**Kick-off: busbar current transformer for metering, 500/5 A**

Our switchboard customers need to meter single phases of 500 A. We will build a low-voltage current transformer that comes with its own length of busbar and is bolted into the phase. Plan for 60,000 a year.

**Electrical.** 500/5 A, 50 Hz, 0.66 kV, class 0.5 at 5 VA, security factor 5 to protect the meter. It must survive 15 kA for one second and a 3 kV test for one minute. Keep 8 mm clearance, the standard figure for reinforced insulation here, between line-potential parts and bare secondary parts. The meter also needs the phase voltage, at the same terminal block.

**Busbars.** They are 25 mm wide, with one M10 bolt hole 15 mm from the end. Some boards have them lying flat, others on edge. One stock item must suit both, set on site without opening the case. Before it is bolted up, the primary must take 7 Nm of twist about its length in either position, and a 250 N push from either end without coming out.

**Meter wiring.** M4 screws, tightened to 1 Nm, for 2.5 to 4 mm² wire. The utility seals the terminals with 1 mm wire. An inspector must see the connections with the seal intact. Once the seal is cut, access is by hand.

**Space.** Phases sit at 100 mm centres, so 95 mm wide at most, 135 mm along the busbar and 115 mm high. Mass up to 750 g, without feet and bolts.

**Mounting.** Our existing panel feet have tongues 12 mm wide and 1.5 mm thick, at 56.4 mm centres. They must fit from either face.

**Environment.** Indoor switchboards, 40 °C air, busbar joints up to 100 °C. No protection against water is needed.

Processes and suppliers are open.

The designer's answer:

**What the ratings ask of the core**

One pass of the busbar and 100 secondary turns give 500/5 A. A 5 VA burden at 5 A is 0.2 ohm. The winding adds about 0.09 ohm, so the core must support 5 × 0.29 = 1.45 V.

Accuracy wants a large core; meter protection wants a small one. I choose a ring of 24 mm inner and 31.5 mm outer radius, 20 mm long, with 150 mm² of section. Flux density is 1.45 / (4.44 × 50 × 100 × 0.00015) = 0.44 T. Five times rated current would need 2.2 T, and grain-oriented steel saturates near 2 T. A core 25% larger would need only 1.74 T and would pass the fault current on to the meter.

A cut core would let me use a wound bobbin. But two joints of only 0.02 mm take 0.44 T / µ0 × 0.04 mm = 14 ampere-turns at the peak, or 10 rms, 2% of the primary. With a resistive burden that is a phase error near 70 minutes, and class 0.5 allows 30. The core is therefore a closed ring of wound strip, annealed after winding.

**One bar for flat and upright busbars**

Turning the whole transformer would suit both boards. Its height over the sealing ears is 103 mm, though, and that would become its width, against a limit of 95. A loose bar in a cross-shaped slot also works, but the phase-voltage connection would have to be undone inside the case each time. So the bar swivels a quarter turn in a round plug.

The bar is copper, 25 x 5 mm to match the busbars. Its diagonal is 25.2 mm over the rounded edges and the window is 26.6 mm across. At 120 mm long, with 11 mm holes 45 mm from the middle, it leaves the customer's busbar ends 3 mm clear of the case: 45 − 15 − 27.

The section is 124 mm², or 109 mm² at the M3 tapping. That is 4.0 and 4.6 A/mm², more than I would like, but a thicker bar takes room from its holders and the next standard width, 30 mm, doesn't pass the window. At 15 kA for one second the full section warms by about 110 K: (121 A/mm²)² × 0.026 µΩm / 3.45 J/cm³K. From 100 °C that is about 210 °C, and more right at the tapping, so the two plug halves are glass-filled PBT, which melts near 225 °C. Polycarbonate would soften against the bar.

**Holding 7 Nm with a light spring**

A friction lock at 15 mm radius must resist 470 N, which needs about 1,600 N of clamping at a friction of 0.3. Nobody turns that by hand. Instead, four keys in the rear shell enter notches in the plug. Each touches over about 1.8 x 2.5 mm at 14.3 mm radius, so 7 Nm gives 7000 / (4 × 14.3 × 4.5) = 27 MPa if they share evenly.

A spring only has to keep the plug on the keys. Wire of 1.8 mm, 30.4 mm outside and 2.5 active coils give 1.57 N/mm: 27 N fitted, 31 N when pushed. It is austenitic stainless steel, so that the bar's field doesn't heat it. The installer pushes the bar 3 mm toward the label, turns it and lets it return. The keys are 2.5 mm high, so they are clear by then.

Two half-sheared pegs carry a push from the bar into the plug without removing copper. If one peg takes all 250 N, it bears with 250 / (4 × 1.95) = 32 MPa. Rearward, the plug's shoulder meets the rear shell. Forward, two noses on the plug meet the end of the front shell's tube over about 7.4 mm², which gives 34 MPa.

**Fitting 100 turns round the plug**

The wire is 1.4 mm, 1.54 mm², at 3.2 A/mm². Over its enamel it is 1.5 mm, so the bore takes two layers and the outside one. Two polyamide cups keep winding pressure off the core, which lies in soft silicone with 0.4 mm of play. Over the wire comes polyester tape. The bore ends at 18.7 mm radius and clears the front shell's tube by 0.9 mm.

Potting would hold the coil, but about 170 cm³ of resin adds 200 g to a 660 g product and breaks the 750 g limit. Two adhesive foam pads, squeezed from 10 to 7 mm, do it instead.

**Bringing line voltage to the terminals**

A sliding contact on the bar would depend on hidden contact pressure for years. I use a 0.5 mm² silicone lead, with a crimped lug screwed to the bar and its far end soldered to the middle terminal. A 74 mm loop lies in an open quarter of the rear pad and follows the swivel. A throat in the plug grips one end; a fork under the deck pinches the other, so that movement doesn't reach the solder.

**Terminals, seal and clearance**

Three tinned brass plates sit over M4 nuts on a glass-filled PBT deck: the secondary at the outsides, line voltage in the middle. The plates are 19 − 10.4 = 8.6 mm apart. Barriers, grooves and fins lengthen the surface path between them.

The cover is clear polycarbonate, so the screws stay visible. It clicks over two pips 0.3 mm high against its walls. Two pierced ears stand through its roof, and a sealing wire through them stops it lifting. There is 3.1 mm above a tightened screw head, enough for stranded 4 mm² wire under the washer.

**Making 60,000 a year**

- Shells, deck, plug halves, cups and cover are injection moulded. Volume pays for the tools; in return, walls stay even and faces have draft. The shells draw along the bar, so the foot slots are cored from each face.
- The bar and terminal plates are stamped, then tinned. Hence one thickness each, and pegs pushed from the bar's own metal.
- The core is wound and annealed, the coil wound on a toroidal winder, the spring coiled, and the pads and label die cut.
- Screws with captive washers, nuts, lug and wire are bought to standard sizes.

The shells are flame-retardant polycarbonate, welded ultrasonically at the rim and at the centre tubes. The tube weld ties the walls together against the pads and spring.

**Order of assembly**

1. Put the core in its cups, wind and tape it.
2. Screw the lug to the bar, thread the lead through the upper plug half, close both halves and slip on the spring.
3. Fit nuts, plates and screws to the deck.
4. Lay the front shell face down; add a pad, the coil, the bar group and the deck.
5. Solder the three leads from the open back and press the voltage lead into its fork.
6. Add the second pad and the rear shell, then weld.
7. Test, label and fit the cover.

**Check against the brief**

- Volume: not shown yet. The processes suit 60,000 a year, but cycle times for winding, soldering and welding must be worked out.
- Ratio: met, 100 turns. Class 0.5: to be tested; the core should take about 1.6 ampere-turns, 0.3% of the primary.
- Security factor 5: to be tested; calculated 2.0 / 0.44 = 4.5.
- 15 kA, 3 kV, and heating in 40 °C air with 100 °C joints: to be tested. Losses are about 8 W. In a fault the bar comes within about 10 K of the plug's melting point. The narrower section at the tapping makes 32 K more over 3 mm, but copper spreads that over some 20 mm within the second, which leaves 5 K. If the plug softens, it needs a plastic that melts higher, such as PPS.
- Clearance: met between plates, 8.6 mm, or 8.3 mm with their play in the deck, against 8. Not met inside: the voltage lead's loop passes about 5 mm from the bare S2 tail, with only its silicone besides. It needs another route or a barrier. The live middle tail has only a little over 5 mm of air to the taped winding, and relies on the tape and enamel as well; their rating must be worked out.
- Phase voltage at the terminals: met. The lead has no fuse inside, so the installer must fuse it close by. A short ahead of that fuse would still burst the lead in the case and could start a fire. This hazard stays open: the lead needs a fuse at the bar, or the customer must agree to instructions, which the product doesn't include yet, that require the outside fuse and short-circuit-proof wiring from the terminal to it.
- Busbars flat and upright, M10: met, by a quarter turn and 11 mm holes 15 mm from the ends.
- 7 Nm in both positions: to be tested. A forward push above about 30 N releases the lock until the bar is bolted. The customer must still say whether push and twist can come together; if so, the lock needs a separate catch.
- 250 N from either end: to be tested.
- M4 terminals for 4 mm² wire: met, 3.1 mm of room for strands of about 2.7 mm. 1 Nm on the nut pockets: to be tested.
- Seal and visible connections: met, with 1.3 mm holes. Removal by hand: force to be tested.
- Size: met, 86 x 120 x 103 mm against 95 x 135 x 115, bar flat or upright. Mass: met, 660 g against 750.
- Panel feet: met on both faces, slots at 56.4 mm centres; grip to be tested.

The voltage lead bends to about 5 mm radius at the plug, a little under the usual three diameters, 5.7 mm. A longer loop would rub the case, and the bar turns only at installation. The lead's maker has yet to confirm 5 mm; otherwise the loop must be rerouted. The welded case can't be repaired.

design.py (build123d, millimetres) builds the pieces and their assembly, and ends with product, the parts list, where each made piece names the folder of its shop programs. Its other words: bodies: what moves as one, the first standing still; joins: how the copies of a body hold; joints: a tree, each at 0 in the pose drawn; after: joints that move first; holds_by: the pair that keeps a setting, or hand, or load; loose: taken away before the rest moves; stops: copies that meet at the end of a range; springs: their two ends; order: each copy with the way it comes from, and how far; show: about six seconds of the product at work; set: formed after fitting; comes_out: pulls right out; along: threaded on before the wire is fixed; in_place: wound, tied or threaded where it sits; yearly: how many are made in a year; spec: the ratings, loads, sizes and flows of such a product; turn: leaves its place by turning; tools: tool points with their payload; harnesses: wires and cables with their ends, holds and runs, cut to length.

FILE: design.py
"""Bar-primary measuring current transformer, 500/5 A, 5 VA, 0.66 kV."""
from math import cos, pi, radians, sin, tan

from build123d import *


DRAFT, THIN_DRAFT = 1, 0.6
SLOPE = tan(radians(DRAFT))
PLAY = 0.2
WALL, INSIDE_R = 2, 0.5

# Case
CASE_W, CASE_H, FACE, CASE_R, EDGE_R = 86, 88, 24, 6, 0.7
AXIS_Z = CASE_H / 2
BOSS, WINDOW_R = 27, 13.3
RINGS = [(26.3, FACE), (25.2, 25.5), (19.8, 25.5), (18.8, 26.7), (16.5, 26.7), (16.3, BOSS)]  # radius, height
HUB_R, HUB_T = 24, 2.4  # the wall behind the rings takes a push on the bar
FIELD_DEPTH = 0.5
MARK, MARK_X, MARK_UP = 4.7, 26.4, 30.8
PANEL_W, PANEL_H, PANEL_UP = 17.4, 9, -35
LABEL_W, LABEL_H, LABEL_R, LABEL_T, LABEL_UP = 40.6, 11.4, 1, 0.2, 34.7
FOOT_X, FOOT_UP, FOOT_W, FOOT_H = 28.2, -42, 12.7, 2
STEM_W, STEM_H, GRIP_X, GRIP_R = 2.8, 4.9, 4.2, 0.5
FOOT_DEPTH, FOOT_WALL = 12, 1.5
TUBE_IN, TUBE_OUT, LEAD_IN = 15.4, 17.9, 0.6  # radii at the root
TONGUE_W, TONGUE_H, DIRECTOR = 0.9, 1.2, 0.3
MOUTH_W, MOUTH_D = 52, 31  # opening under the deck
CRUSH, CRUSH_R, CRUSH_L = 0.15, 0.5, 14  # ribs that bite on the deck's rails

# Primary: 25 x 5 busbar; each end is a one-hole palm for an M10 bolt (lug M10, first hole of bar end 25)
BAR_W, BAR_T, BAR_L, BAR_R = 25, 5, 120, 1
BOLT_D, BOLT_Y = 11, BAR_L / 2 - 15
PEG_D, PEG_H, PEGS, TAP_D, TAP_Y = 4, 2, [(0, -22.5), (0, -10)], 3, 0
HOLDER_R, LIP, SOCKET_T = TUBE_IN - PLAY, BOSS - WALL, 1.5
NOZZLE, NOZZLE_Y, LEAD_Y = 5.2, 16.4, 19.5  # width, front face, hole: the lead clears the coil with the bar pushed
NOZZLE_L = LEAD_Y + NOZZLE / 2 - NOZZLE_Y
LUG_T, LUG_L, LUG_BARREL, LUG_CRIMP = 0.8, 11, 3.2, 5  # DIN 46234 3-1, for 0.5 to 1 mm2

# Swivel lock: a spring keeps the plug on four keys, flat or upright; pushed forward by RELEASE, the bar turns
KEY_W, KEY_H, RELEASE = 5, 2.5, 3
LOCK_WIRE, LOCK_D, LOCK_COILS, LOCK_FREE, LOCK_L = 1.8, 30.4, 2.5, 34, 17  # 27 N fitted, 31 N pushed
TUBE_JOINT = NOZZLE_Y - RELEASE  # the front tube's end stops the push

# Coil
CORE_IN, CORE_OUT, CORE_W = 24, 31.5, 20
TURNS, WIRE_D, LAYER, BOW = 100, 1.4, 1.5, 0.3  # two layers in the bore, one outside
CUP_T, CUP_PLAY, CUP_R = 1.1, 0.4, 1.5
CUP_IN, CUP_OUT, CUP_H = CORE_IN - CUP_T - CUP_PLAY, CORE_OUT + CUP_T + CUP_PLAY, CORE_W / 2 + CUP_T + CUP_PLAY
COIL_IN, COIL_OUT, COIL_H, COIL_R = CUP_IN - 2 * LAYER - BOW, CUP_OUT + LAYER + BOW, CUP_H + 2 * LAYER, CUP_R + 2 * LAYER
WRAP_T = 0.5  # in the bore; half as thick outside
EXIT_ANGLE, EXIT_D = 50, 3  # the winding's sleeved ends leave the tape either side of the top
PAD_IN, PAD_OUT, PAD_T, PAD_GAP, PAD_R = 20, 34, 10, 4, 2
PAD_Y = 18.3  # its middle; the coil and the shell's flat wall squeeze it to 7

# Cover and deck
COVER_W, COVER_D, COVER_H, COVER_T, COVER_R = 62, 41, 12.6, 1.2, 1.6
NOTCH_W, NOTCH_H = 8, 7.4
END_T, END_PLAY, SKIRT_T, SKIRT_H = 1.6, 0.15, 1.1, 7  # the cover's end walls and skirts
PIP_R, PIP_TIP, PIP_H, PIP_Z, CATCH, DIMPLE = 1.4, 0.3, 0.6, 1.8, 0.3, 0.25
DECK_W, DECK_D = COVER_W - 2 * (END_T + END_PLAY), COVER_D - 2 * COVER_T - 3 * PLAY
DECK_T, CHEEK_T, CHEEK_H = 2.2, 1.6, 9.8
POST_X, POST_Y, POST_T, POST_L, POST_H, POST_R = 7.6, 7, 2.6, 14, 10.6, 3
EAR_L, EAR_H, EAR_R, SEAL_D, SEAL_Z = 4.8, 15.2, 2.1, 1.3, 13.4
GROOVE_X, GROOVE_Y, GROOVE_W, GROOVE_L = 11, 2.5, 1.6, 22
KEEL_W, FIN_T, FIN_H, FIN_L = 5.6, 1.4, 5.5, MOUTH_D - 5 * PLAY
RAIL_GAP, RAIL_T, RAIL_L = WALL + 0.5, 1.8, MOUTH_D - 2 * PLAY
SEAT_H, SILL_W, SILL_L, SILL_Y = 1.3, 3, 46, (MOUTH_D + DECK_D) / 4
SILL_H = SLOPE * SILL_Y

# Terminals, M4: the secondary outside, the voltage tap in the middle; the cover shuts over stranded 4 mm2 wire
TERMINAL_X = 19
TERMINALS = [(-TERMINAL_X, 0), (TERMINAL_X, 0), (0, POST_Y)]
PLATE_W, PLATE_L, PLATE_T, BEND_R, SCREW_HOLE = 10.4, 13, 0.8, 0.8, 4.3
PLATE_H = 1.7
LEG_W, LEG_L, TAB_W, TAB_L = 9.6, 1.5, 1.8, 1.6
TAIL_W, TAIL_Z, EYE_D, EYE_Y = 4, -6, 1.7, 11.3  # the solder tail
TAB_Z = -DECK_T - SEAT_H - PLATE_T
TAB_Y = PLATE_L / 2 - PLATE_T - BEND_R
BEND_ARC = pi / 2 * (BEND_R + PLATE_T / 2)
TAB_END = TAB_Z + PLATE_T + BEND_R - BEND_ARC - TAB_L  # before the tabs and the tail are bent
EYE_Z = TAIL_Z + PLATE_T / 2 + 2 * BEND_R - BEND_ARC - EYE_Y + PLATE_L / 2
NUT_AF, NUT_H, WASHER_T, SPRING_T, PITCH = 7, 3.2, 0.8, 0.5, 0.7
SCREW_D, SCREW_L, WASHER_D = 4, 8, 9
NECK_D, NECK_L = 3.5, 1.5  # under the thread's crest, so that the washers are captive
BACKED_OFF = 4  # turns that the screws stand open, ready for the wires

# Wiring: the voltage lead is gripped at both sides of the swivel, in the nozzle's throat and in a fork of the deck
LEAD_D = 1.9  # 0.5 mm2 silicone flex
THROAT_D, THROAT_Z, BELL_R, FUNNEL_D, FUNNEL_H = LEAD_D - 0.1, HOLDER_R - WALL / 2, 7, 2.6, 0.8
FORK_GAP, FORK_T, FORK_H, FORK_DROP, FORK_ROOT, FORK_TIP = LEAD_D - 0.3, 2.6, 8.5, 3, 11.5, FACE - WALL - 0.5
FORK_DIP = 10  # degrees; aims the loop below the rear shell's top wall as that slides on
FORK_X, FORK_Y = POST_X + (FORK_T - FIN_T) / 2, POST_Y + EYE_Y
HOOK_Z = DECK_T + TAIL_Z - PLATE_T  # a bare end lies against the underside of its tail
FORK_Z = HOOK_Z - FORK_X * tan(radians(FORK_DIP))
RISE_L, STUB_L = 15, 7.3  # free lengths from lug to throat and from fork to eye
LOOP_L, LOOP = 74, [(7, 23), (26, 22), (35, 30), (25, 39)]  # the loop from throat to fork and its way (x, up)
SLACK_L, SLACK_X, SLACK_UP = 30, 30, 29  # the bow in each end of the winding, and its crown


def hood(width, depth, corner, height, edge):
    """A drafted block with round corners and a rounded top edge."""
    with BuildPart() as p:
        with BuildSketch():
            RectangleRounded(width, depth, corner)
        extrude(amount=height, taper=DRAFT)
        fillet(p.edges().group_by(Axis.Z)[-1], edge)
    return p.part


def foot_slot(grow=0):
    """The inverted T that takes a panel foot's 12 x 1.5 tongue, at both lower corners."""
    with BuildSketch() as s:
        with Locations((-FOOT_X, FOOT_UP), (FOOT_X, FOOT_UP)), Locations((0, -grow / 2)):
            Rectangle(FOOT_W + 2 * grow, FOOT_H + 1.5 * grow, align=(Align.CENTER, Align.MIN))
            Rectangle(STEM_W + 2 * grow, STEM_H + 1.5 * grow, align=(Align.CENTER, Align.MIN))
    return s.sketch


def weld_step(grow=0):
    """The step round the rim that locates the shells for welding."""
    with BuildSketch() as s:
        for inset, mode in (WALL - TONGUE_W - grow, Mode.ADD), (WALL + grow, Mode.SUBTRACT):
            RectangleRounded(CASE_W - 2 * inset, CASE_H - 2 * inset, CASE_R - inset, mode=mode)
    return s.sketch


def shell(front):
    """Half a case: the seam on z = 0, the bar along z, y up."""
    root, tip = RINGS[1][1] - HUB_T, -TUBE_JOINT if front else TUBE_JOINT
    tip_in, tip_out = TUBE_IN + SLOPE * (LIP - tip), TUBE_OUT - SLOPE * (root - tip)
    with BuildPart() as p:
        add(hood(CASE_W, CASE_H, CASE_R, FACE, EDGE_R))
        with BuildSketch(Plane.XZ):
            Polygon((0, FACE), *RINGS, (0, BOSS), align=None)
        revolve()
        add(hood(CASE_W - 2 * WALL, CASE_H - 2 * WALL, CASE_R - WALL, FACE - WALL, INSIDE_R), mode=Mode.SUBTRACT)
        with BuildSketch(Plane.XZ):
            Polygon((0, FACE - WALL), (HUB_R + 1, FACE - WALL), (HUB_R, root), (0, root), align=None)
        revolve(mode=Mode.SUBTRACT)
        # Centre tube and the lip that keeps the bar holders in; the long front one pilots the coil
        with BuildSketch(Plane.XZ):
            Polygon((0, tip), (tip_out, tip), (TUBE_OUT, root), (0, root), align=None)
        revolve()
        with BuildSketch(Plane.XZ):
            Polygon((0, tip), (tip_in, tip), (TUBE_IN, LIP), (WINDOW_R + SLOPE * WALL, LIP),
                    (WINDOW_R, BOSS), (0, BOSS), align=None)
        revolve(mode=Mode.SUBTRACT)
        bore, rim = p.edges().filter_by(GeomType.CIRCLE).filter_by_position(Axis.Z, tip - PLAY, tip + PLAY).sort_by(SortBy.RADIUS)
        chamfer(rim if front else bore, LEAD_IN / 2 if front else LEAD_IN)
        # Foot slots, each with two ribs that grip the foot
        with BuildSketch(Plane.XY.offset(FACE - WALL)):
            add(foot_slot(FOOT_WALL))
        extrude(amount=WALL - FOOT_DEPTH - FOOT_WALL, taper=DRAFT)
        with BuildSketch(Plane.XY.offset(FACE)):
            add(foot_slot())
        extrude(amount=-FOOT_DEPTH, taper=DRAFT, mode=Mode.SUBTRACT)
        with Locations((0, FOOT_UP + FOOT_H + GRIP_R - PLAY, FACE - FOOT_DEPTH / 2)):
            with GridLocations(2 * FOOT_X, 0, 2, 1), GridLocations(2 * GRIP_X, 0, 2, 1):
                Cone(GRIP_R + SLOPE * FOOT_DEPTH, GRIP_R, FOOT_DEPTH)
        # Sunk fields for the terminal marks and the label
        with BuildSketch(Plane.XY.offset(FACE)):
            with Locations((-MARK_X, MARK_UP), (MARK_X, MARK_UP)):
                Rectangle(MARK, MARK)
            with Locations((0, PANEL_UP)):
                Rectangle(PANEL_W, PANEL_H)
            if front:
                with Locations((0, LABEL_UP)):
                    RectangleRounded(LABEL_W + 2 * PLAY, LABEL_H + 2 * PLAY, INSIDE_R)
        extrude(amount=-FIELD_DEPTH, mode=Mode.SUBTRACT)
        # Rebate in front; behind, a tongue whose ridge melts in the ultrasonic weld
        if front:
            extrude(weld_step(PLAY / 2), amount=TONGUE_H, taper=DRAFT, mode=Mode.SUBTRACT)
        else:
            extrude(weld_step(), amount=-TONGUE_H, taper=DRAFT)
            extrude(Pos(Z=-TONGUE_H) * weld_step(-PLAY / 2), amount=-DIRECTOR, taper=40)
            # A second ridge welds the tubes together, which ties the walls against pads and spring
            with BuildSketch(Plane.XZ), Locations((tip_in + LEAD_IN + 2 * PLAY, tip - DIRECTOR / 2)):
                Trapezoid(2 * DIRECTOR, DIRECTOR, 55, rotation=180)
            revolve()
            # Quarter windows in the tube, whose sides stop the holders' nozzles
            with BuildSketch(Plane.XY.offset(tip - DIRECTOR)):
                with Locations([(s * (NOZZLE / 2 - TUBE_OUT), s * (TUBE_OUT - NOZZLE / 2)) for s in (-1, 1)]):
                    Rectangle(2 * (TUBE_OUT + PLAY), 2 * (TUBE_OUT + PLAY))
                Circle(TUBE_OUT + 1, mode=Mode.INTERSECT)
            extrude(amount=LIP - KEY_H - PLAY - tip + DIRECTOR, taper=DRAFT, mode=Mode.SUBTRACT)
            # Keys that lock the plug
            with BuildSketch(Plane.XY.offset(LIP)), PolarLocations(WINDOW_R + PLAY / 2, 4):
                Rectangle(WALL + 2 * PLAY, KEY_W, align=(Align.MIN, Align.CENTER))
            extrude(amount=-KEY_H, taper=DRAFT)
        # Mouth for the deck
        with BuildSketch(Plane.XY.offset(-WALL)):
            with Locations((0, CASE_H / 2)):
                Rectangle(MOUTH_W + 5 * PLAY, 4 * WALL)
        extrude(amount=WALL + MOUTH_D / 2, taper=DRAFT, mode=Mode.SUBTRACT)
        # Crush ribs that wedge each rail of the deck from the side, from above and at its end
        side, flange, web, sunk = MOUTH_W / 2, CASE_H / 2 - RAIL_GAP, (CASE_H - RAIL_GAP) / 2, CRUSH_R - CRUSH
        for x, y in (side + sunk, web), (side + WALL / 2 + PLAY, flange + sunk):
            with Locations((-x, y, RAIL_L / 2), (x, y, RAIL_L / 2)):
                Cone(CRUSH, 2 * CRUSH_R - CRUSH, CRUSH_L)
        with Locations((0, web, RAIL_L / 2 - CRUSH)), GridLocations(MOUTH_W - WALL, 0, 2, 1):
            Cone(CRUSH_R / 2, CRUSH_R + PLAY, CRUSH_R, align=(Align.CENTER, Align.CENTER, Align.MIN))
    return p.part


def make_front_shell():
    return shell(front=True)


def make_rear_shell():
    return shell(front=False)


def vault(radius, start, end, floor=0, taper=DRAFT):
    """The part of a cylinder along y that lies above floor, with drafted ends."""
    with BuildPart() as p:
        with BuildSketch(Plane.XY.offset(floor)), Locations((0, (start + end) / 2)):
            Rectangle(3 * radius, end - start)
        extrude(amount=radius + 1, taper=taper)
        Cylinder(radius, BAR_L, rotation=(90, 0, 0), mode=Mode.INTERSECT)
    return p.part


def make_bar_holder():
    """Half of the plug that swivels in the window with the bar."""
    seat = BAR_T / 2 + PLAY / 4
    with BuildPart() as p:
        add(vault(WINDOW_R - PLAY, -BOSS, BOSS, seat))
        with BuildPart():
            add(vault(HOLDER_R, LOCK_L - LIP, LIP))
            # Notches for the rear shell's keys: one on the crown, half a one at each side
            with BuildSketch(Plane.XY.offset(WINDOW_R - 1)), Locations((0, LIP)):
                Rectangle(KEY_W + PLAY, 2 * (KEY_H + PLAY))
            extrude(amount=2 * WALL, taper=-DRAFT, mode=Mode.SUBTRACT)
            with Locations((0, LIP)):
                Box(3 * HOLDER_R, 2 * (KEY_H + PLAY), KEY_W + PLAY, mode=Mode.SUBTRACT)
        # Nozzle for the voltage lead, which is also the swivel's stop
        with BuildSketch(Plane.XY.offset(HOLDER_R - 1)), Locations((0, NOZZLE_Y + NOZZLE_L / 2)):
            RectangleRounded(NOZZLE, NOZZLE_L, INSIDE_R)
        extrude(amount=TUBE_OUT - PLAY - HOLDER_R + 1, taper=DRAFT)
        add(vault(HOLDER_R - WALL, LOCK_L - LIP + WALL, LIP - KEY_H - WALL), mode=Mode.SUBTRACT)
        add(vault(WINDOW_R - WALL, -LIP, LIP), mode=Mode.SUBTRACT)
        Box(BAR_W + 2 * PLAY, BAR_L, 2 * seat, mode=Mode.SUBTRACT)
        # Sockets for the bar's pegs; each half uses one
        with BuildPart():
            with BuildSketch(Plane.XY.offset(seat)), Locations(PEGS):
                Circle((PEG_D + PLAY) / 2 + SOCKET_T)
            extrude(amount=WINDOW_R - SOCKET_T - seat, taper=-DRAFT)
            with BuildSketch(Plane.XY.offset(seat)), Locations(PEGS):
                Circle((PEG_D + PLAY) / 2)
            extrude(amount=WINDOW_R, taper=DRAFT, mode=Mode.SUBTRACT)
        # The lead's way out: a funnel to thread it, a throat that grips it, and a bell mouth for it to bend over
        with BuildSketch(Plane.XZ.offset(-LEAD_Y)):
            with Locations((0, THROAT_Z)):
                Rectangle(NOZZLE / 2, TUBE_OUT - THROAT_Z, align=Align.MIN)
            with Locations((THROAT_D / 2 + BELL_R, THROAT_Z)):
                Circle(BELL_R, mode=Mode.SUBTRACT)
            Polygon((0, 0), (FUNNEL_D / 2 + SLOPE * THROAT_Z, 0), (FUNNEL_D / 2, THROAT_Z - FUNNEL_H),
                    (THROAT_D / 2, THROAT_Z), (0, THROAT_Z), align=None)
        revolve(axis=Axis((0, LEAD_Y, 0), (0, 0, 1)), mode=Mode.SUBTRACT)
    return p.part


def make_bar():
    with BuildPart() as p:
        with BuildSketch(Plane.XZ):
            RectangleRounded(BAR_W, BAR_T, BAR_R)
        extrude(amount=BAR_L / 2, both=True)
        for y, d in (-BOLT_Y, BOLT_D), (BOLT_Y, BOLT_D), (TAP_Y, TAP_D):
            with Locations((0, y)):
                Hole(d / 2)
        # A half-sheared peg for each holder, which takes no copper away
        for (x, y), s in zip(PEGS, (-1, 1)):
            for face, mode in (BAR_T, Mode.ADD), (-BAR_T, Mode.SUBTRACT):
                with Locations((x, y, s * (face + PEG_H) / 2)):
                    Cylinder(PEG_D / 2, PEG_H, mode=mode)
    return p.part


def ring(inner, outer, low, high, corner=0):
    with BuildPart() as p:
        with BuildSketch(Plane.XZ) as s:
            Polygon((inner, low), (outer, low), (outer, high), (inner, high), align=None)
            if corner:
                fillet(s.vertices(), corner)
        revolve()
    return p.part


def make_lock_spring():
    """Austenitic wire, so that the bar's field doesn't heat it."""
    return ring(LOCK_D / 2 - LOCK_WIRE, LOCK_D / 2, 0, LOCK_L)


def make_core():
    """1.5 cm2 of wound strip: 0.45 T at the rated burden, so that it saturates before five times the rated current."""
    return ring(CORE_IN, CORE_OUT, -CORE_W / 2, CORE_W / 2)


def make_core_cup():
    """Its edges are rounded for the wire."""
    with BuildPart() as p:
        for inset, mode in (0, Mode.ADD), (CUP_T, Mode.SUBTRACT):
            with BuildSketch(Plane.XZ) as s:
                with Locations(((CUP_IN + CUP_OUT) / 2, 0)):
                    Trapezoid(CUP_OUT - CUP_IN - 2 * inset, CUP_H - inset, 90 - THIN_DRAFT, align=(Align.CENTER, Align.MIN))
                fillet(s.vertices().group_by(Axis.Y)[-1], CUP_R - inset)
            revolve(mode=mode)
    return p.part


def make_winding():
    """The room that the turns fill"""
    with BuildPart() as p:
        add(ring(COIL_IN, COIL_OUT, -COIL_H, COIL_H, COIL_R))
        add(ring(CUP_IN, CUP_OUT, -CUP_H, CUP_H, CUP_R), mode=Mode.SUBTRACT)
        # Where the two ends, taped down along the rim, lift off as leads
        with PolarLocations(COIL_OUT, 2, 90 - EXIT_ANGLE, 4 * EXIT_ANGLE):
            Cylinder(WIRE_D / 2, 2 * COIL_R, rotation=(0, 90, 0), mode=Mode.SUBTRACT)
    return p.part


def make_wrap():
    with BuildPart() as p:
        add(ring(COIL_IN - WRAP_T, COIL_OUT + WRAP_T / 2, -COIL_H - WRAP_T, COIL_H + WRAP_T, COIL_R + WRAP_T))
        add(ring(COIL_IN, COIL_OUT, -COIL_H, COIL_H, COIL_R), mode=Mode.SUBTRACT)
        # The tape parts round the winding's two ends
        with PolarLocations(COIL_OUT, 2, 90 - EXIT_ANGLE, 4 * EXIT_ANGLE):
            Cylinder(EXIT_D / 2, 2, rotation=(0, 90, 0), mode=Mode.SUBTRACT)
    return p.part


def make_pad():
    """As cut, before it is squeezed; one quarter is open for the voltage lead."""
    with BuildPart() as p:
        with BuildSketch() as s:
            Circle(PAD_OUT)
            Circle(PAD_IN, mode=Mode.SUBTRACT)
            with Locations((-PAD_GAP, -PAD_GAP)):
                Rectangle(2 * PAD_OUT, 2 * PAD_OUT, align=Align.MIN, mode=Mode.SUBTRACT)
            fillet(s.vertices(), PAD_R)
        extrude(amount=PAD_T)
    return p.part


def pips(depth):
    """Two flat cones that reach so far into the cover's end walls, which click over them."""
    with BuildPart() as p:
        with Locations((0, 0, PIP_Z)), PolarLocations(COVER_W / 2 - END_T - SLOPE * PIP_Z + depth - PIP_H / 2, 2):
            Cone(PIP_R, PIP_TIP, PIP_H, rotation=(0, 90, 0))
    return p.part


def lead_fork():
    """Reaches under the shell's top wall and pinches the voltage lead in line with its solder eye.
    The lead is pressed in from the open back, and the rear shell then bars the way out."""
    seat = FORK_Y - LEAD_D + FORK_GAP  # room for the squeezed lead to spread
    tip = FORK_TIP - seat
    jaw = FORK_GAP / 2 + SLOPE * tip
    with BuildPart() as p:
        with BuildSketch(), Locations((FORK_X, (FORK_ROOT + FORK_TIP) / 2)):
            Rectangle(FORK_T, FORK_TIP - FORK_ROOT)
        extrude(amount=-FORK_H, taper=DRAFT)
        # The gap that the shell's wall slides into
        with BuildSketch(Plane.YZ):
            Polygon((FIN_L / 2, -SILL_H), (FIN_L / 2, -FORK_DROP), (FACE, -FORK_DROP - PLAY), (FACE, 0),
                    (SILL_Y, 0), (SILL_Y, -SILL_H), align=None)
        extrude(amount=FORK_X + FORK_T, mode=Mode.SUBTRACT)
        # The slot, with a round floor and a lead-in
        with BuildSketch(Pos(FORK_X, seat, FORK_Z) * Rot(Y=FORK_DIP) * Plane.YZ.location):
            Circle(FORK_GAP / 2)
            Polygon((0, 0), (tip, 0), (tip, jaw + LEAD_IN), (tip - LEAD_IN, jaw), (0, FORK_GAP / 2), align=None)
            mirror(about=Plane.XZ)
        extrude(amount=FORK_T, both=True, mode=Mode.SUBTRACT)
    return p.part


def make_deck():
    """Terminal deck; z = 0 lies on the case."""
    with BuildPart() as p:
        with BuildSketch():
            RectangleRounded(DECK_W, DECK_D, EDGE_R)
        extrude(amount=CHEEK_H, taper=DRAFT)
        with BuildSketch(Plane.XY.offset(CHEEK_H)):
            Rectangle(DECK_W - 2 * CHEEK_T, 2 * DECK_D)
        extrude(amount=DECK_T - CHEEK_H, taper=DRAFT, mode=Mode.SUBTRACT)
        # Barriers beside the voltage terminal, ending in the sealing ears
        for length, height, radius in (POST_L, POST_H, POST_R), (EAR_L, EAR_H, EAR_R):
            with BuildSketch(Plane.XY.offset(DECK_T)):
                with Locations((-POST_X, POST_Y), (POST_X, POST_Y)):
                    Rectangle(POST_T, length)
            extrude(amount=height - DECK_T, taper=DRAFT)
            fillet(p.edges().group_by(Axis.Z)[-1].filter_by(Axis.X), radius)
        with Locations((0, POST_Y, SEAL_Z)):
            Cylinder(SEAL_D / 2, DECK_W, rotation=(0, 90, 0), mode=Mode.SUBTRACT)
        # Grooves above and fins below give the voltage terminal 14 of creepage to the secondary
        for x, width, depth in (GROOVE_X, KEEL_W, SEAT_H), (POST_X, FIN_T, FIN_H):
            with BuildSketch(), GridLocations(2 * x, 0, 2, 1):
                Rectangle(width, FIN_L)
            extrude(amount=-depth, taper=DRAFT)
        with BuildSketch(Plane.XY.offset(DECK_T)), Locations((-GROOVE_X, GROOVE_Y), (GROOVE_X, GROOVE_Y)):
            Rectangle(GROOVE_W, GROOVE_L)
        extrude(amount=-DECK_T, taper=DRAFT, mode=Mode.SUBTRACT)
        # Sills that stand on the shells' drafted top
        with BuildSketch(), GridLocations(0, 2 * SILL_Y, 1, 2):
            Rectangle(SILL_L, SILL_W)
        extrude(amount=-SILL_H, taper=60)
        # Rails that hook under the shells' top wall
        edge, low = MOUTH_W / 2, -RAIL_GAP - RAIL_T
        with BuildPart():
            with BuildSketch(Plane.XZ):
                Polygon((edge - RAIL_T, 0), (edge - RAIL_T + PLAY, low), (edge + WALL, low + PLAY),
                        (edge + WALL, -RAIL_GAP), (edge, -RAIL_GAP), (edge, 0), align=None)
                mirror(about=Plane.YZ)
            extrude(amount=MOUTH_D, both=True)
            with BuildSketch():
                Rectangle(DECK_W, RAIL_L)
            extrude(amount=low, taper=DRAFT, mode=Mode.INTERSECT)
        add(pips(CATCH))
        add(lead_fork())
        # Seats for the plates and their tabs, nut pockets, screw holes and leg slots
        seat = Plane.XY.offset(DECK_T + PLATE_H - PLATE_T)
        for level, height in (DECK_T, PLATE_H - PLATE_T), (0, -SEAT_H):
            with BuildSketch(Plane.XY.offset(level)), Locations(TERMINALS):
                Rectangle(PLATE_W + 2 * PLAY, 2 * TAB_Y + PLAY)
            extrude(amount=height, taper=DRAFT)
        with BuildSketch(seat), Locations(TERMINALS):
            RegularPolygon((NUT_AF + PLAY) / 2, 6, major_radius=False, rotation=30)
        extrude(amount=-NUT_H - PLAY / 2, mode=Mode.SUBTRACT)
        with BuildSketch(Plane.XY.offset(DECK_T)), Locations(TERMINALS):
            Circle(SCREW_HOLE / 2 + PLAY / 2)
            with GridLocations(0, PLATE_L - PLATE_T, 1, 2):
                Rectangle(LEG_W + 1.5 * PLAY, PLATE_T + 1.5 * PLAY)
        extrude(amount=TAB_Z, taper=DRAFT, mode=Mode.SUBTRACT)
    return p.part


def make_terminal_plate(clinched=True):
    """A bridge over the nut, its shoulders on z = 0. Four tabs are clinched under the deck; a tail between
    the rear two is bent back, clear of the plastic, and the lead is hooked through its eye and soldered."""
    low, leg = TAB_Z if clinched else TAB_END - PLATE_H, (PLATE_L - PLATE_T) / 2
    with BuildPart() as p:
        with BuildSketch(Plane.YZ):
            with Locations((0, (PLATE_H + low) / 2)):
                RectangleRounded(PLATE_L, PLATE_H - low, BEND_R + PLATE_T)
                RectangleRounded(PLATE_L - 2 * PLATE_T, PLATE_H - low - 2 * PLATE_T, BEND_R, mode=Mode.SUBTRACT)
            with Locations((0, low)):
                Rectangle(2 * (TAB_Y - TAB_L) if clinched else 2 * PLATE_L, 2 * PLATE_H, mode=Mode.SUBTRACT)
        extrude(amount=PLATE_W / 2, both=True)
        with BuildSketch(), GridLocations(PLATE_W + LEG_W, 0, 2, 1):
            Rectangle(PLATE_W, 2 * PLATE_L)
        extrude(amount=low, mode=Mode.SUBTRACT)
        with BuildSketch(Plane.XY.offset(-LEG_L)):
            Rectangle(LEG_W - 2 * TAB_W, 2 * PLATE_L)
        extrude(amount=low, mode=Mode.SUBTRACT)
        Hole(SCREW_HOLE / 2)
        with BuildSketch(Plane.YZ):
            with BuildLine():
                if clinched:
                    FilletPolyline((leg, -LEG_L), (leg, TAIL_Z), (EYE_Y + TAIL_W / 2, TAIL_Z), radius=BEND_R + PLATE_T / 2)
                else:
                    Line((leg, -LEG_L), (leg, EYE_Z - TAIL_W / 2))
            trace(line_width=PLATE_T)
        extrude(amount=TAIL_W / 2, both=True)
        with Locations(Pos(0, EYE_Y, TAIL_Z) if clinched else Pos(0, leg, EYE_Z) * Rot(X=90)):
            Cylinder(EYE_D / 2, 2 * PLATE_T, mode=Mode.SUBTRACT)
    return p.part


def make_cover():
    with BuildPart() as p:
        add(hood(COVER_W, COVER_D, COVER_R, COVER_H, COVER_T))
        add(hood(COVER_W - 2 * END_T, COVER_D - 2 * COVER_T, INSIDE_R + PLAY, COVER_H - COVER_T, 0.3), mode=Mode.SUBTRACT)
        # Wire notches
        for places, way in ([-TERMINAL_X, TERMINAL_X], 1), ([-TERMINAL_X, 0, TERMINAL_X], -1):
            with BuildSketch(Plane.XZ) as s:
                with Locations([(x, 0) for x in places]):
                    Trapezoid(NOTCH_W, NOTCH_H, 90 - DRAFT, align=(Align.CENTER, Align.MIN))
                fillet(s.vertices().group_by(Axis.Y)[-1], NOTCH_W / 2 - PLAY)
            extrude(amount=way * COVER_D, mode=Mode.SUBTRACT)
        with Locations((-POST_X, POST_Y, COVER_H), (POST_X, POST_Y, COVER_H)):
            Box(POST_T, EAR_L + PLAY, 3 * COVER_T, mode=Mode.SUBTRACT)
        add(pips(DIMPLE), mode=Mode.SUBTRACT)
        # Skirts that put 8 of air between the live screw and the sealing wire
        with BuildSketch(Plane.XY.offset(COVER_H - COVER_T)), Locations((0, POST_Y)):
            with GridLocations(2 * POST_X - POST_T - SKIRT_T, 0, 2, 1):
                Rectangle(SKIRT_T, POST_L)
        extrude(amount=-SKIRT_H, taper=THIN_DRAFT)
    return p.part


def make_label():
    with BuildPart() as p:
        with BuildSketch():
            RectangleRounded(LABEL_W, LABEL_H, LABEL_R)
        extrude(amount=LABEL_T)
    return p.part


def make_screw(d, length, head_d, head_h):
    """ISO 7045 pan head with a cross recess."""
    with BuildPart() as p:
        Cylinder(head_d / 2, head_h, align=(Align.CENTER, Align.CENTER, Align.MIN))
        fillet(p.edges().sort_by(Axis.Z)[-1], 0.55 * head_h)
        Cylinder(d / 2, length, align=(Align.CENTER, Align.CENTER, Align.MAX))
        for plane in Plane.XZ, Plane.YZ:
            with BuildSketch(plane), Locations((0, 0.7 * head_h)):
                Trapezoid(1.1 * d, 0.6 * head_h, 55, rotation=180)
            extrude(amount=d / 8, both=True, mode=Mode.SUBTRACT)
    return p.part


def make_terminal_screw():
    with BuildPart() as p:
        add(make_screw(SCREW_D, SCREW_L, 8, 3.1))
        add(ring(NECK_D / 2, SCREW_D, -NECK_L, 0), mode=Mode.SUBTRACT)
    return p.part


def make_nut():
    with BuildPart() as p:
        with BuildSketch():
            RegularPolygon(NUT_AF / 2, 6, major_radius=False)
            Circle(2, mode=Mode.SUBTRACT)
        extrude(amount=NUT_H)
    return p.part


def make_lug():
    with BuildPart() as p:
        with BuildSketch():
            Circle(TAP_D)
            Rectangle(LUG_BARREL - 1, LUG_L, align=(Align.CENTER, Align.MIN))
            Circle((TAP_D + PLAY) / 2, mode=Mode.SUBTRACT)
        extrude(amount=LUG_T)
        with BuildSketch(Plane.XZ.offset(-LUG_L)), Locations((0, LUG_BARREL / 2 + PLAY)):
            Circle(LUG_BARREL / 2)
            Circle(LUG_BARREL / 2 - LUG_T, mode=Mode.SUBTRACT)
        extrude(amount=LUG_CRIMP)
    return p.part


if __name__ == "__main__":
    holder, cup, pad, plate, nut = make_bar_holder(), make_core_cup(), make_pad(), make_terminal_plate(), make_nut()
    screw = make_terminal_screw()
    washer, spring = (ring(NECK_D / 2 + PLAY / 4, WASHER_D / 2, 0, t) for t in (WASHER_T, SPRING_T))
    middle, top, tap = Pos(0, 0, AXIS_Z), Pos(0, 0, CASE_H), Pos(0, TAP_Y, AXIS_Z + BAR_T / 2)
    front, rear = middle * Rot(X=90), middle * Rot(Z=180) * Rot(X=90)
    seats = [top * Pos(x, y, DECK_T + PLATE_H) for x, y in TERMINALS]
    opened = [at * Pos(Z=BACKED_OFF * PITCH) for at in seats]
    assembly = Compound(children=[
        rear * make_rear_shell(),  # Rear shell-1
        front * make_front_shell(),  # Front shell-1
        middle * make_bar(),  # Bar-1
        *[middle * Rot(Y=a) * holder for a in (0, 180)],  # Bar holder
        rear * Pos(Z=-LIP) * make_lock_spring(),  # Lock spring-1
        tap * make_lug(),  # Voltage lug-1
        tap * Pos(Z=LUG_T) * ring(1.6, 3.5, 0, SPRING_T),  # Lug washer-1
        tap * Pos(Z=LUG_T + SPRING_T) * make_screw(TAP_D, 6, 5.6, 2.4),  # Lug screw-1
        rear * Pos(Z=CUP_PLAY - PLAY / 2) * make_core(),  # Core-1
        *[side * cup for side in (rear, front)],  # Core cup
        front * make_winding(),  # Winding-1
        front * make_wrap(),  # Wrap-1
        *[Pos(Y=y + PAD_T / 2) * front * pad for y in (PAD_Y, -PAD_Y)],  # Pad
        top * make_deck(),  # Deck-1
        *[at * Pos(Z=-PLATE_T - NUT_H) * Rot(Z=30) * nut for at in seats],  # Nut
        *[at * Pos(Z=-PLATE_H) * plate for at in seats],  # Terminal plate
        *[at * washer for at in opened],  # Washer
        *[at * Pos(Z=WASHER_T) * spring for at in opened],  # Spring washer
        *[at * Pos(Z=WASHER_T + SPRING_T) * screw for at in opened],  # Terminal screw
        top * make_cover(),  # Cover-1
        front * Pos(0, LABEL_UP, FACE - FIELD_DEPTH) * make_label(),  # Label-1
    ])


def three(name):
    return [f"{name}-{n}" for n in (1, 2, 3)]


def put(copies, way, travel):
    return {"put": [copies] if isinstance(copies, str) else copies, "from": way, "travel": travel}


UP, DOWN, FRONT, BACK = [0, 0, 1], [0, 0, -1], [0, -1, 0], [0, 1, 0]
GREY = "#cbc9b9 plastic"
SEMS = {"bought": "cross recess pan head screw M4x8 with captive spring and plain washers", "material": "steel", "finish": "nickel"}
UPRIGHT, LIFT, TIGHT, UNDONE = 90, 30, -BACKED_OFF * 360, 5 * 360
SOLDER_Z = CASE_H + HOOK_Z
DIP = [cos(radians(FORK_DIP)), 0, -sin(radians(FORK_DIP))]
EXIT_X, EXIT_Z = sin(radians(EXIT_ANGLE)), cos(radians(EXIT_ANGLE))

product = {
    "name": "Low-voltage current transformer with busbar, 500/5 A",
    "yearly": 60000,
    "pieces": {
        "Front shell": {"folder": "front_shell", "material": "PC V0", "finish": GREY},
        "Rear shell": {"folder": "rear_shell", "material": "PC V0", "finish": GREY},
        "Deck": {"folder": "deck", "material": "PBT-GF30 V0", "finish": GREY},
        "Bar holder": {"folder": "bar_holder", "material": "PBT-GF30 V0", "finish": GREY},
        "Cover": {"folder": "cover", "material": "PC V0", "finish": "clear"},
        "Bar": {"folder": "bar", "material": "copper ETP", "finish": "tin"},
        "Lock spring": {"folder": "lock_spring", "material": "stainless steel 304", "finish": "stainless steel"},
        "Core": {"folder": "core", "material": "grain-oriented electrical steel", "finish": "steel"},
        "Core cup": {"folder": "core_cup", "material": "PA6 V0", "finish": "white plastic"},
        "Winding": {"folder": "winding", "material": "copper winding", "finish": "copper"},
        "Wrap": {"folder": "wrap", "material": "insulation winding", "finish": "yellow plastic"},  # polyester tape
        "Pad": {"folder": "pad", "material": "foam", "finish": "black foam"},  # EPDM sponge
        "Terminal plate": {"folder": "terminal_plate", "material": "brass C260", "finish": "tin", "set": True},
        "Label": {"folder": "label", "material": "polyester film", "finish": "white plastic"},
        "Terminal screw": {**SEMS, "threads": [{"male": True, "d": SCREW_D, "pitch": PITCH,
                                                "from": [0, 0, -NECK_L], "to": [0, 0, -SCREW_L]}]},
        "Spring washer": SEMS,
        "Washer": SEMS,
        "Nut": {"bought": "ISO4032 M4"},
        "Lug screw": {"bought": "ISO7045 M3x6"},
        "Lug washer": {"bought": "DIN137 M3", "finish": "zinc steel"},
        "Voltage lug": {"bought": "crimp ring terminal DIN 46234 3-1", "material": "copper", "finish": "tin", "grams": 0.5},
    },
    "bodies": {
        "case": ["Rear shell-1"],
        "bar": ["Bar-1", "Bar holder-1", "Bar holder-2", "Voltage lug-1", "Lug washer-1", "Lug screw-1"],
        "cover": ["Cover-1"],
        # The captive washers rise with their screw, but need not turn with it
        **{f"screw {n}": [f"Terminal screw-{n}", f"Spring washer-{n}", f"Washer-{n}"] for n in (1, 2, 3)},
    },
    "joins": [
        ["Front shell-1", "Rear shell-1", "weld"],  # ultrasonic, at the rim and the tube
        ["Cover-1", "Deck-1", "snap"],
        *[["Deck-1", half, "press"] for half in ("Front shell-1", "Rear shell-1")],  # on the crush ribs
        ["Core-1", "Core cup-1", "glue"],  # bedded in soft silicone
        # Label, tape and both faces of the pads are self-adhesive
        ["Label-1", "Front shell-1", "glue"], ["Pad-1", "Rear shell-1", "glue"], ["Pad-2", "Front shell-1", "glue"],
        *[["Wrap-1", stuck, "glue"] for stuck in ("Winding-1", "Pad-1", "Pad-2")],
        *[[plate, "Deck-1", "stake"] for plate in three("Terminal plate")],  # tabs bent over, not upset
    ],
    "joints": [
        # Pushed off its keys, the bar swivels to meet flat or upright busbars
        {"name": "swivel", "type": "turn-slide", "on": "case", "moves": "bar", "at": [0, 0, AXIS_Z], "axis": BACK,
         "range": {"turn": [0, UPRIGHT], "slide": [-RELEASE, 0]}, "after": {"swivel.slide": -RELEASE},
         "holds_by": ["Bar holder-1", "Rear shell-1"]},
        # The cover sticks on two pips and is pulled right off by hand; the sealing wire is its lock
        {"name": "cover", "type": "slide", "on": "case", "moves": "cover", "at": [0, 0, CASE_H], "axis": UP,
         "range": [0, LIFT], "loose": True},
        *[{"name": f"screw {n}", "type": "screw", "on": "case", "moves": f"screw {n}", "at": [x, y, CASE_H], "axis": UP,
           "pitch": PITCH, "range": [TIGHT, UNDONE], "after": {"cover": LIFT}, "comes_out": True}
          for n, (x, y) in enumerate(TERMINALS, 1)],
    ],
    "stops": [
        *[{"joint": "swivel.turn", "at": at, "between": ["Bar holder-1", "Rear shell-1"]} for at in (0, UPRIGHT)],
        {"joint": "swivel.slide", "at": 0, "between": ["Bar holder-1", "Rear shell-1"]},
        {"joint": "swivel.slide", "at": -RELEASE, "between": ["Bar holder-1", "Front shell-1"]},
        {"joint": "cover", "at": 0, "between": ["Cover-1", "Rear shell-1"]},
        *[{"joint": f"screw {n}", "at": TIGHT, "between": [f"Washer-{n}", f"Terminal plate-{n}"]} for n in (1, 2, 3)],
    ],
    "springs": [{"copy": "Lock spring-1", "from": ["case", [0, -LIP, AXIS_Z]], "to": ["bar", [0, LOCK_L - LIP, AXIS_Z]]}],
    "harnesses": [
        # The winding's own ends in glass sleeves, whose colours tell start from finish; 6 A is 120% of the rating
        *[{"name": f"{net} lead", "after": "@coil",
           "ends": {"coil": {"on": "Winding-1", "by": "lead", "at": [s * COIL_OUT * EXIT_X, 0, AXIS_Z + COIL_OUT * EXIT_Z],
                             "out": [s * EXIT_X, 0, EXIT_Z]},
                    "eye": {"on": plate, "by": "solder", "at": [s * TERMINAL_X, EYE_Y, SOLDER_Z], "out": [s, 0, -1], "after": "@terminals"}},
           "runs": [{"via": ["coil", SLACK_L, [s * SLACK_X, EYE_Y / 2, AXIS_Z + SLACK_UP], "eye"], "cover": f"{colour} sleeve"}],
           "wires": [[net, "coil.1", "eye.1", f"{pi * WIRE_D ** 2 / 4:.2f} mm2 brown enamelled", 6]]}
          for net, s, plate, colour in (("S1", -1, "Terminal plate-1", "white"), ("S2", 1, "Terminal plate-2", "black"))],
        # From the bar to the middle terminal, for the meter's voltage input; the loop swings in the pad's open quarter
        {"name": "Voltage lead", "after": "Voltage lug-1",
         "ends": {"lug": {"on": "Bar-1", "drawn": "Voltage lug-1", "by": "ring M3", "out": BACK,
                          "at": [0, TAP_Y + LUG_L, AXIS_Z + (BAR_T + LUG_BARREL) / 2 + PLAY]},
                  "eye": {"on": "Terminal plate-3", "by": "solder", "at": [0, FORK_Y, SOLDER_Z], "out": DIP, "after": "@terminals"}},
         "holds": {"throat": {"by": "Bar holder-1", "at": [0, LEAD_Y, AXIS_Z + THROAT_Z], "along": UP, "after": "Bar holder-1"},
                   "fork": {"by": "Deck-1", "at": [FORK_X, FORK_Y, CASE_H + FORK_Z], "along": DIP, "after": "@terminals"}},
         "runs": [["lug", RISE_L, "throat", LOOP_L, *[[x, (LEAD_Y + FORK_Y) / 2, AXIS_Z + up] for x, up in LOOP], "fork", STUB_L, "eye"]],
         "wires": [["L", "lug.1", "eye.1", "0.5 mm2 red silicone 1000 V", 0.1]]},
    ],
    "order": [
        {"group": "coil", "steps": [
            {"put": ["Core cup-1"]}, put("Core-1", FRONT, 30), put("Core cup-2", FRONT, 30),
            {"put": ["Winding-1"], "in_place": "wound"}, {"put": ["Wrap-1"], "in_place": "wound"}]},
        {"group": "primary", "steps": [
            {"put": ["Bar-1"]}, put("Voltage lug-1", UP, 10), put("Lug washer-1", UP, 10), put("Lug screw-1", UP, 15),
            # The lug comes crimped to its lead, whose tinned tip is drawn through the upper holder's throat
            put("Bar holder-2", DOWN, 20), put("Bar holder-1", UP, 20), put("Lock spring-1", FRONT, 55)]},
        {"group": "terminals", "steps": [
            {"put": ["Deck-1"]},
            *[put(three(name), UP, 30) for name in ("Nut", "Terminal plate")],
            put(three("Terminal screw") + three("Spring washer") + three("Washer"), UP, 25)]},
        {"put": ["Front shell-1"]},
        put("Pad-2", BACK, 45), put("@coil", BACK, 45), put("@primary", BACK, 85), put("@terminals", [0, 1, SLOPE], 45),
        # The three eyes now face the open back: the leads are soldered, and the voltage lead is pressed into its fork
        put("Pad-1", BACK, 55), put("Rear shell-1", [0, 1, -SLOPE], 65), put("Label-1", FRONT, 10), put("Cover-1", UP, 20),
    ],
    "show": [
        {"move": {"swivel.slide": -RELEASE}, "seconds": 0.5},
        {"move": {"swivel.turn": UPRIGHT}, "seconds": 1.2},
        {"move": {"swivel.slide": 0}, "seconds": 0.3},
        {"move": {"cover": LIFT}, "seconds": 1},
        {"move": {f"screw {n}": TIGHT for n in (1, 2, 3)}, "seconds": 2},
        {"move": {"cover": 0}, "seconds": 1},
    ],
    "spec": {
        "size": [CASE_W, BAR_L, CASE_H + EAR_H], "grams": 660,  # without feet, bolts and carton
        # The bar and the middle terminal are live at line voltage; the case insulates and has no earth
        "volts": 660, "amps": 500, "hz": 50, "ka": 15, "watts_lost": 8, "cooling": "AN", "ip": 0,
        "mates": [*[["Bar-1", name, [0, s * y, AXIS_Z + BAR_T / 2], UP]
                    for name, y in (("lug M10", BOLT_Y), ("bar end 25", BAR_L / 2)) for s in (-1, 1)],
                  ["Front shell-1", "panel foot slot"], ["Rear shell-1", "panel foot slot"]],
        "loads": [{"joint": "swivel.turn", "newton_metres": 8}, {"on": "Bar-1", "newtons": 300, "way": BACK, "at": [0, -BAR_L / 2, AXIS_Z]},
                  {"on": "Terminal screw-3", "newtons": 150, "way": DOWN}, {"joint": "screw 1", "newton_metres": 1.2}],
        # It lifts out, dead, once the wires, the bar's two bolts and the panel feet are off
        "swap": {"pull": UP, "grip": "Front shell-1", "live": False, "tools": True},
    },
}
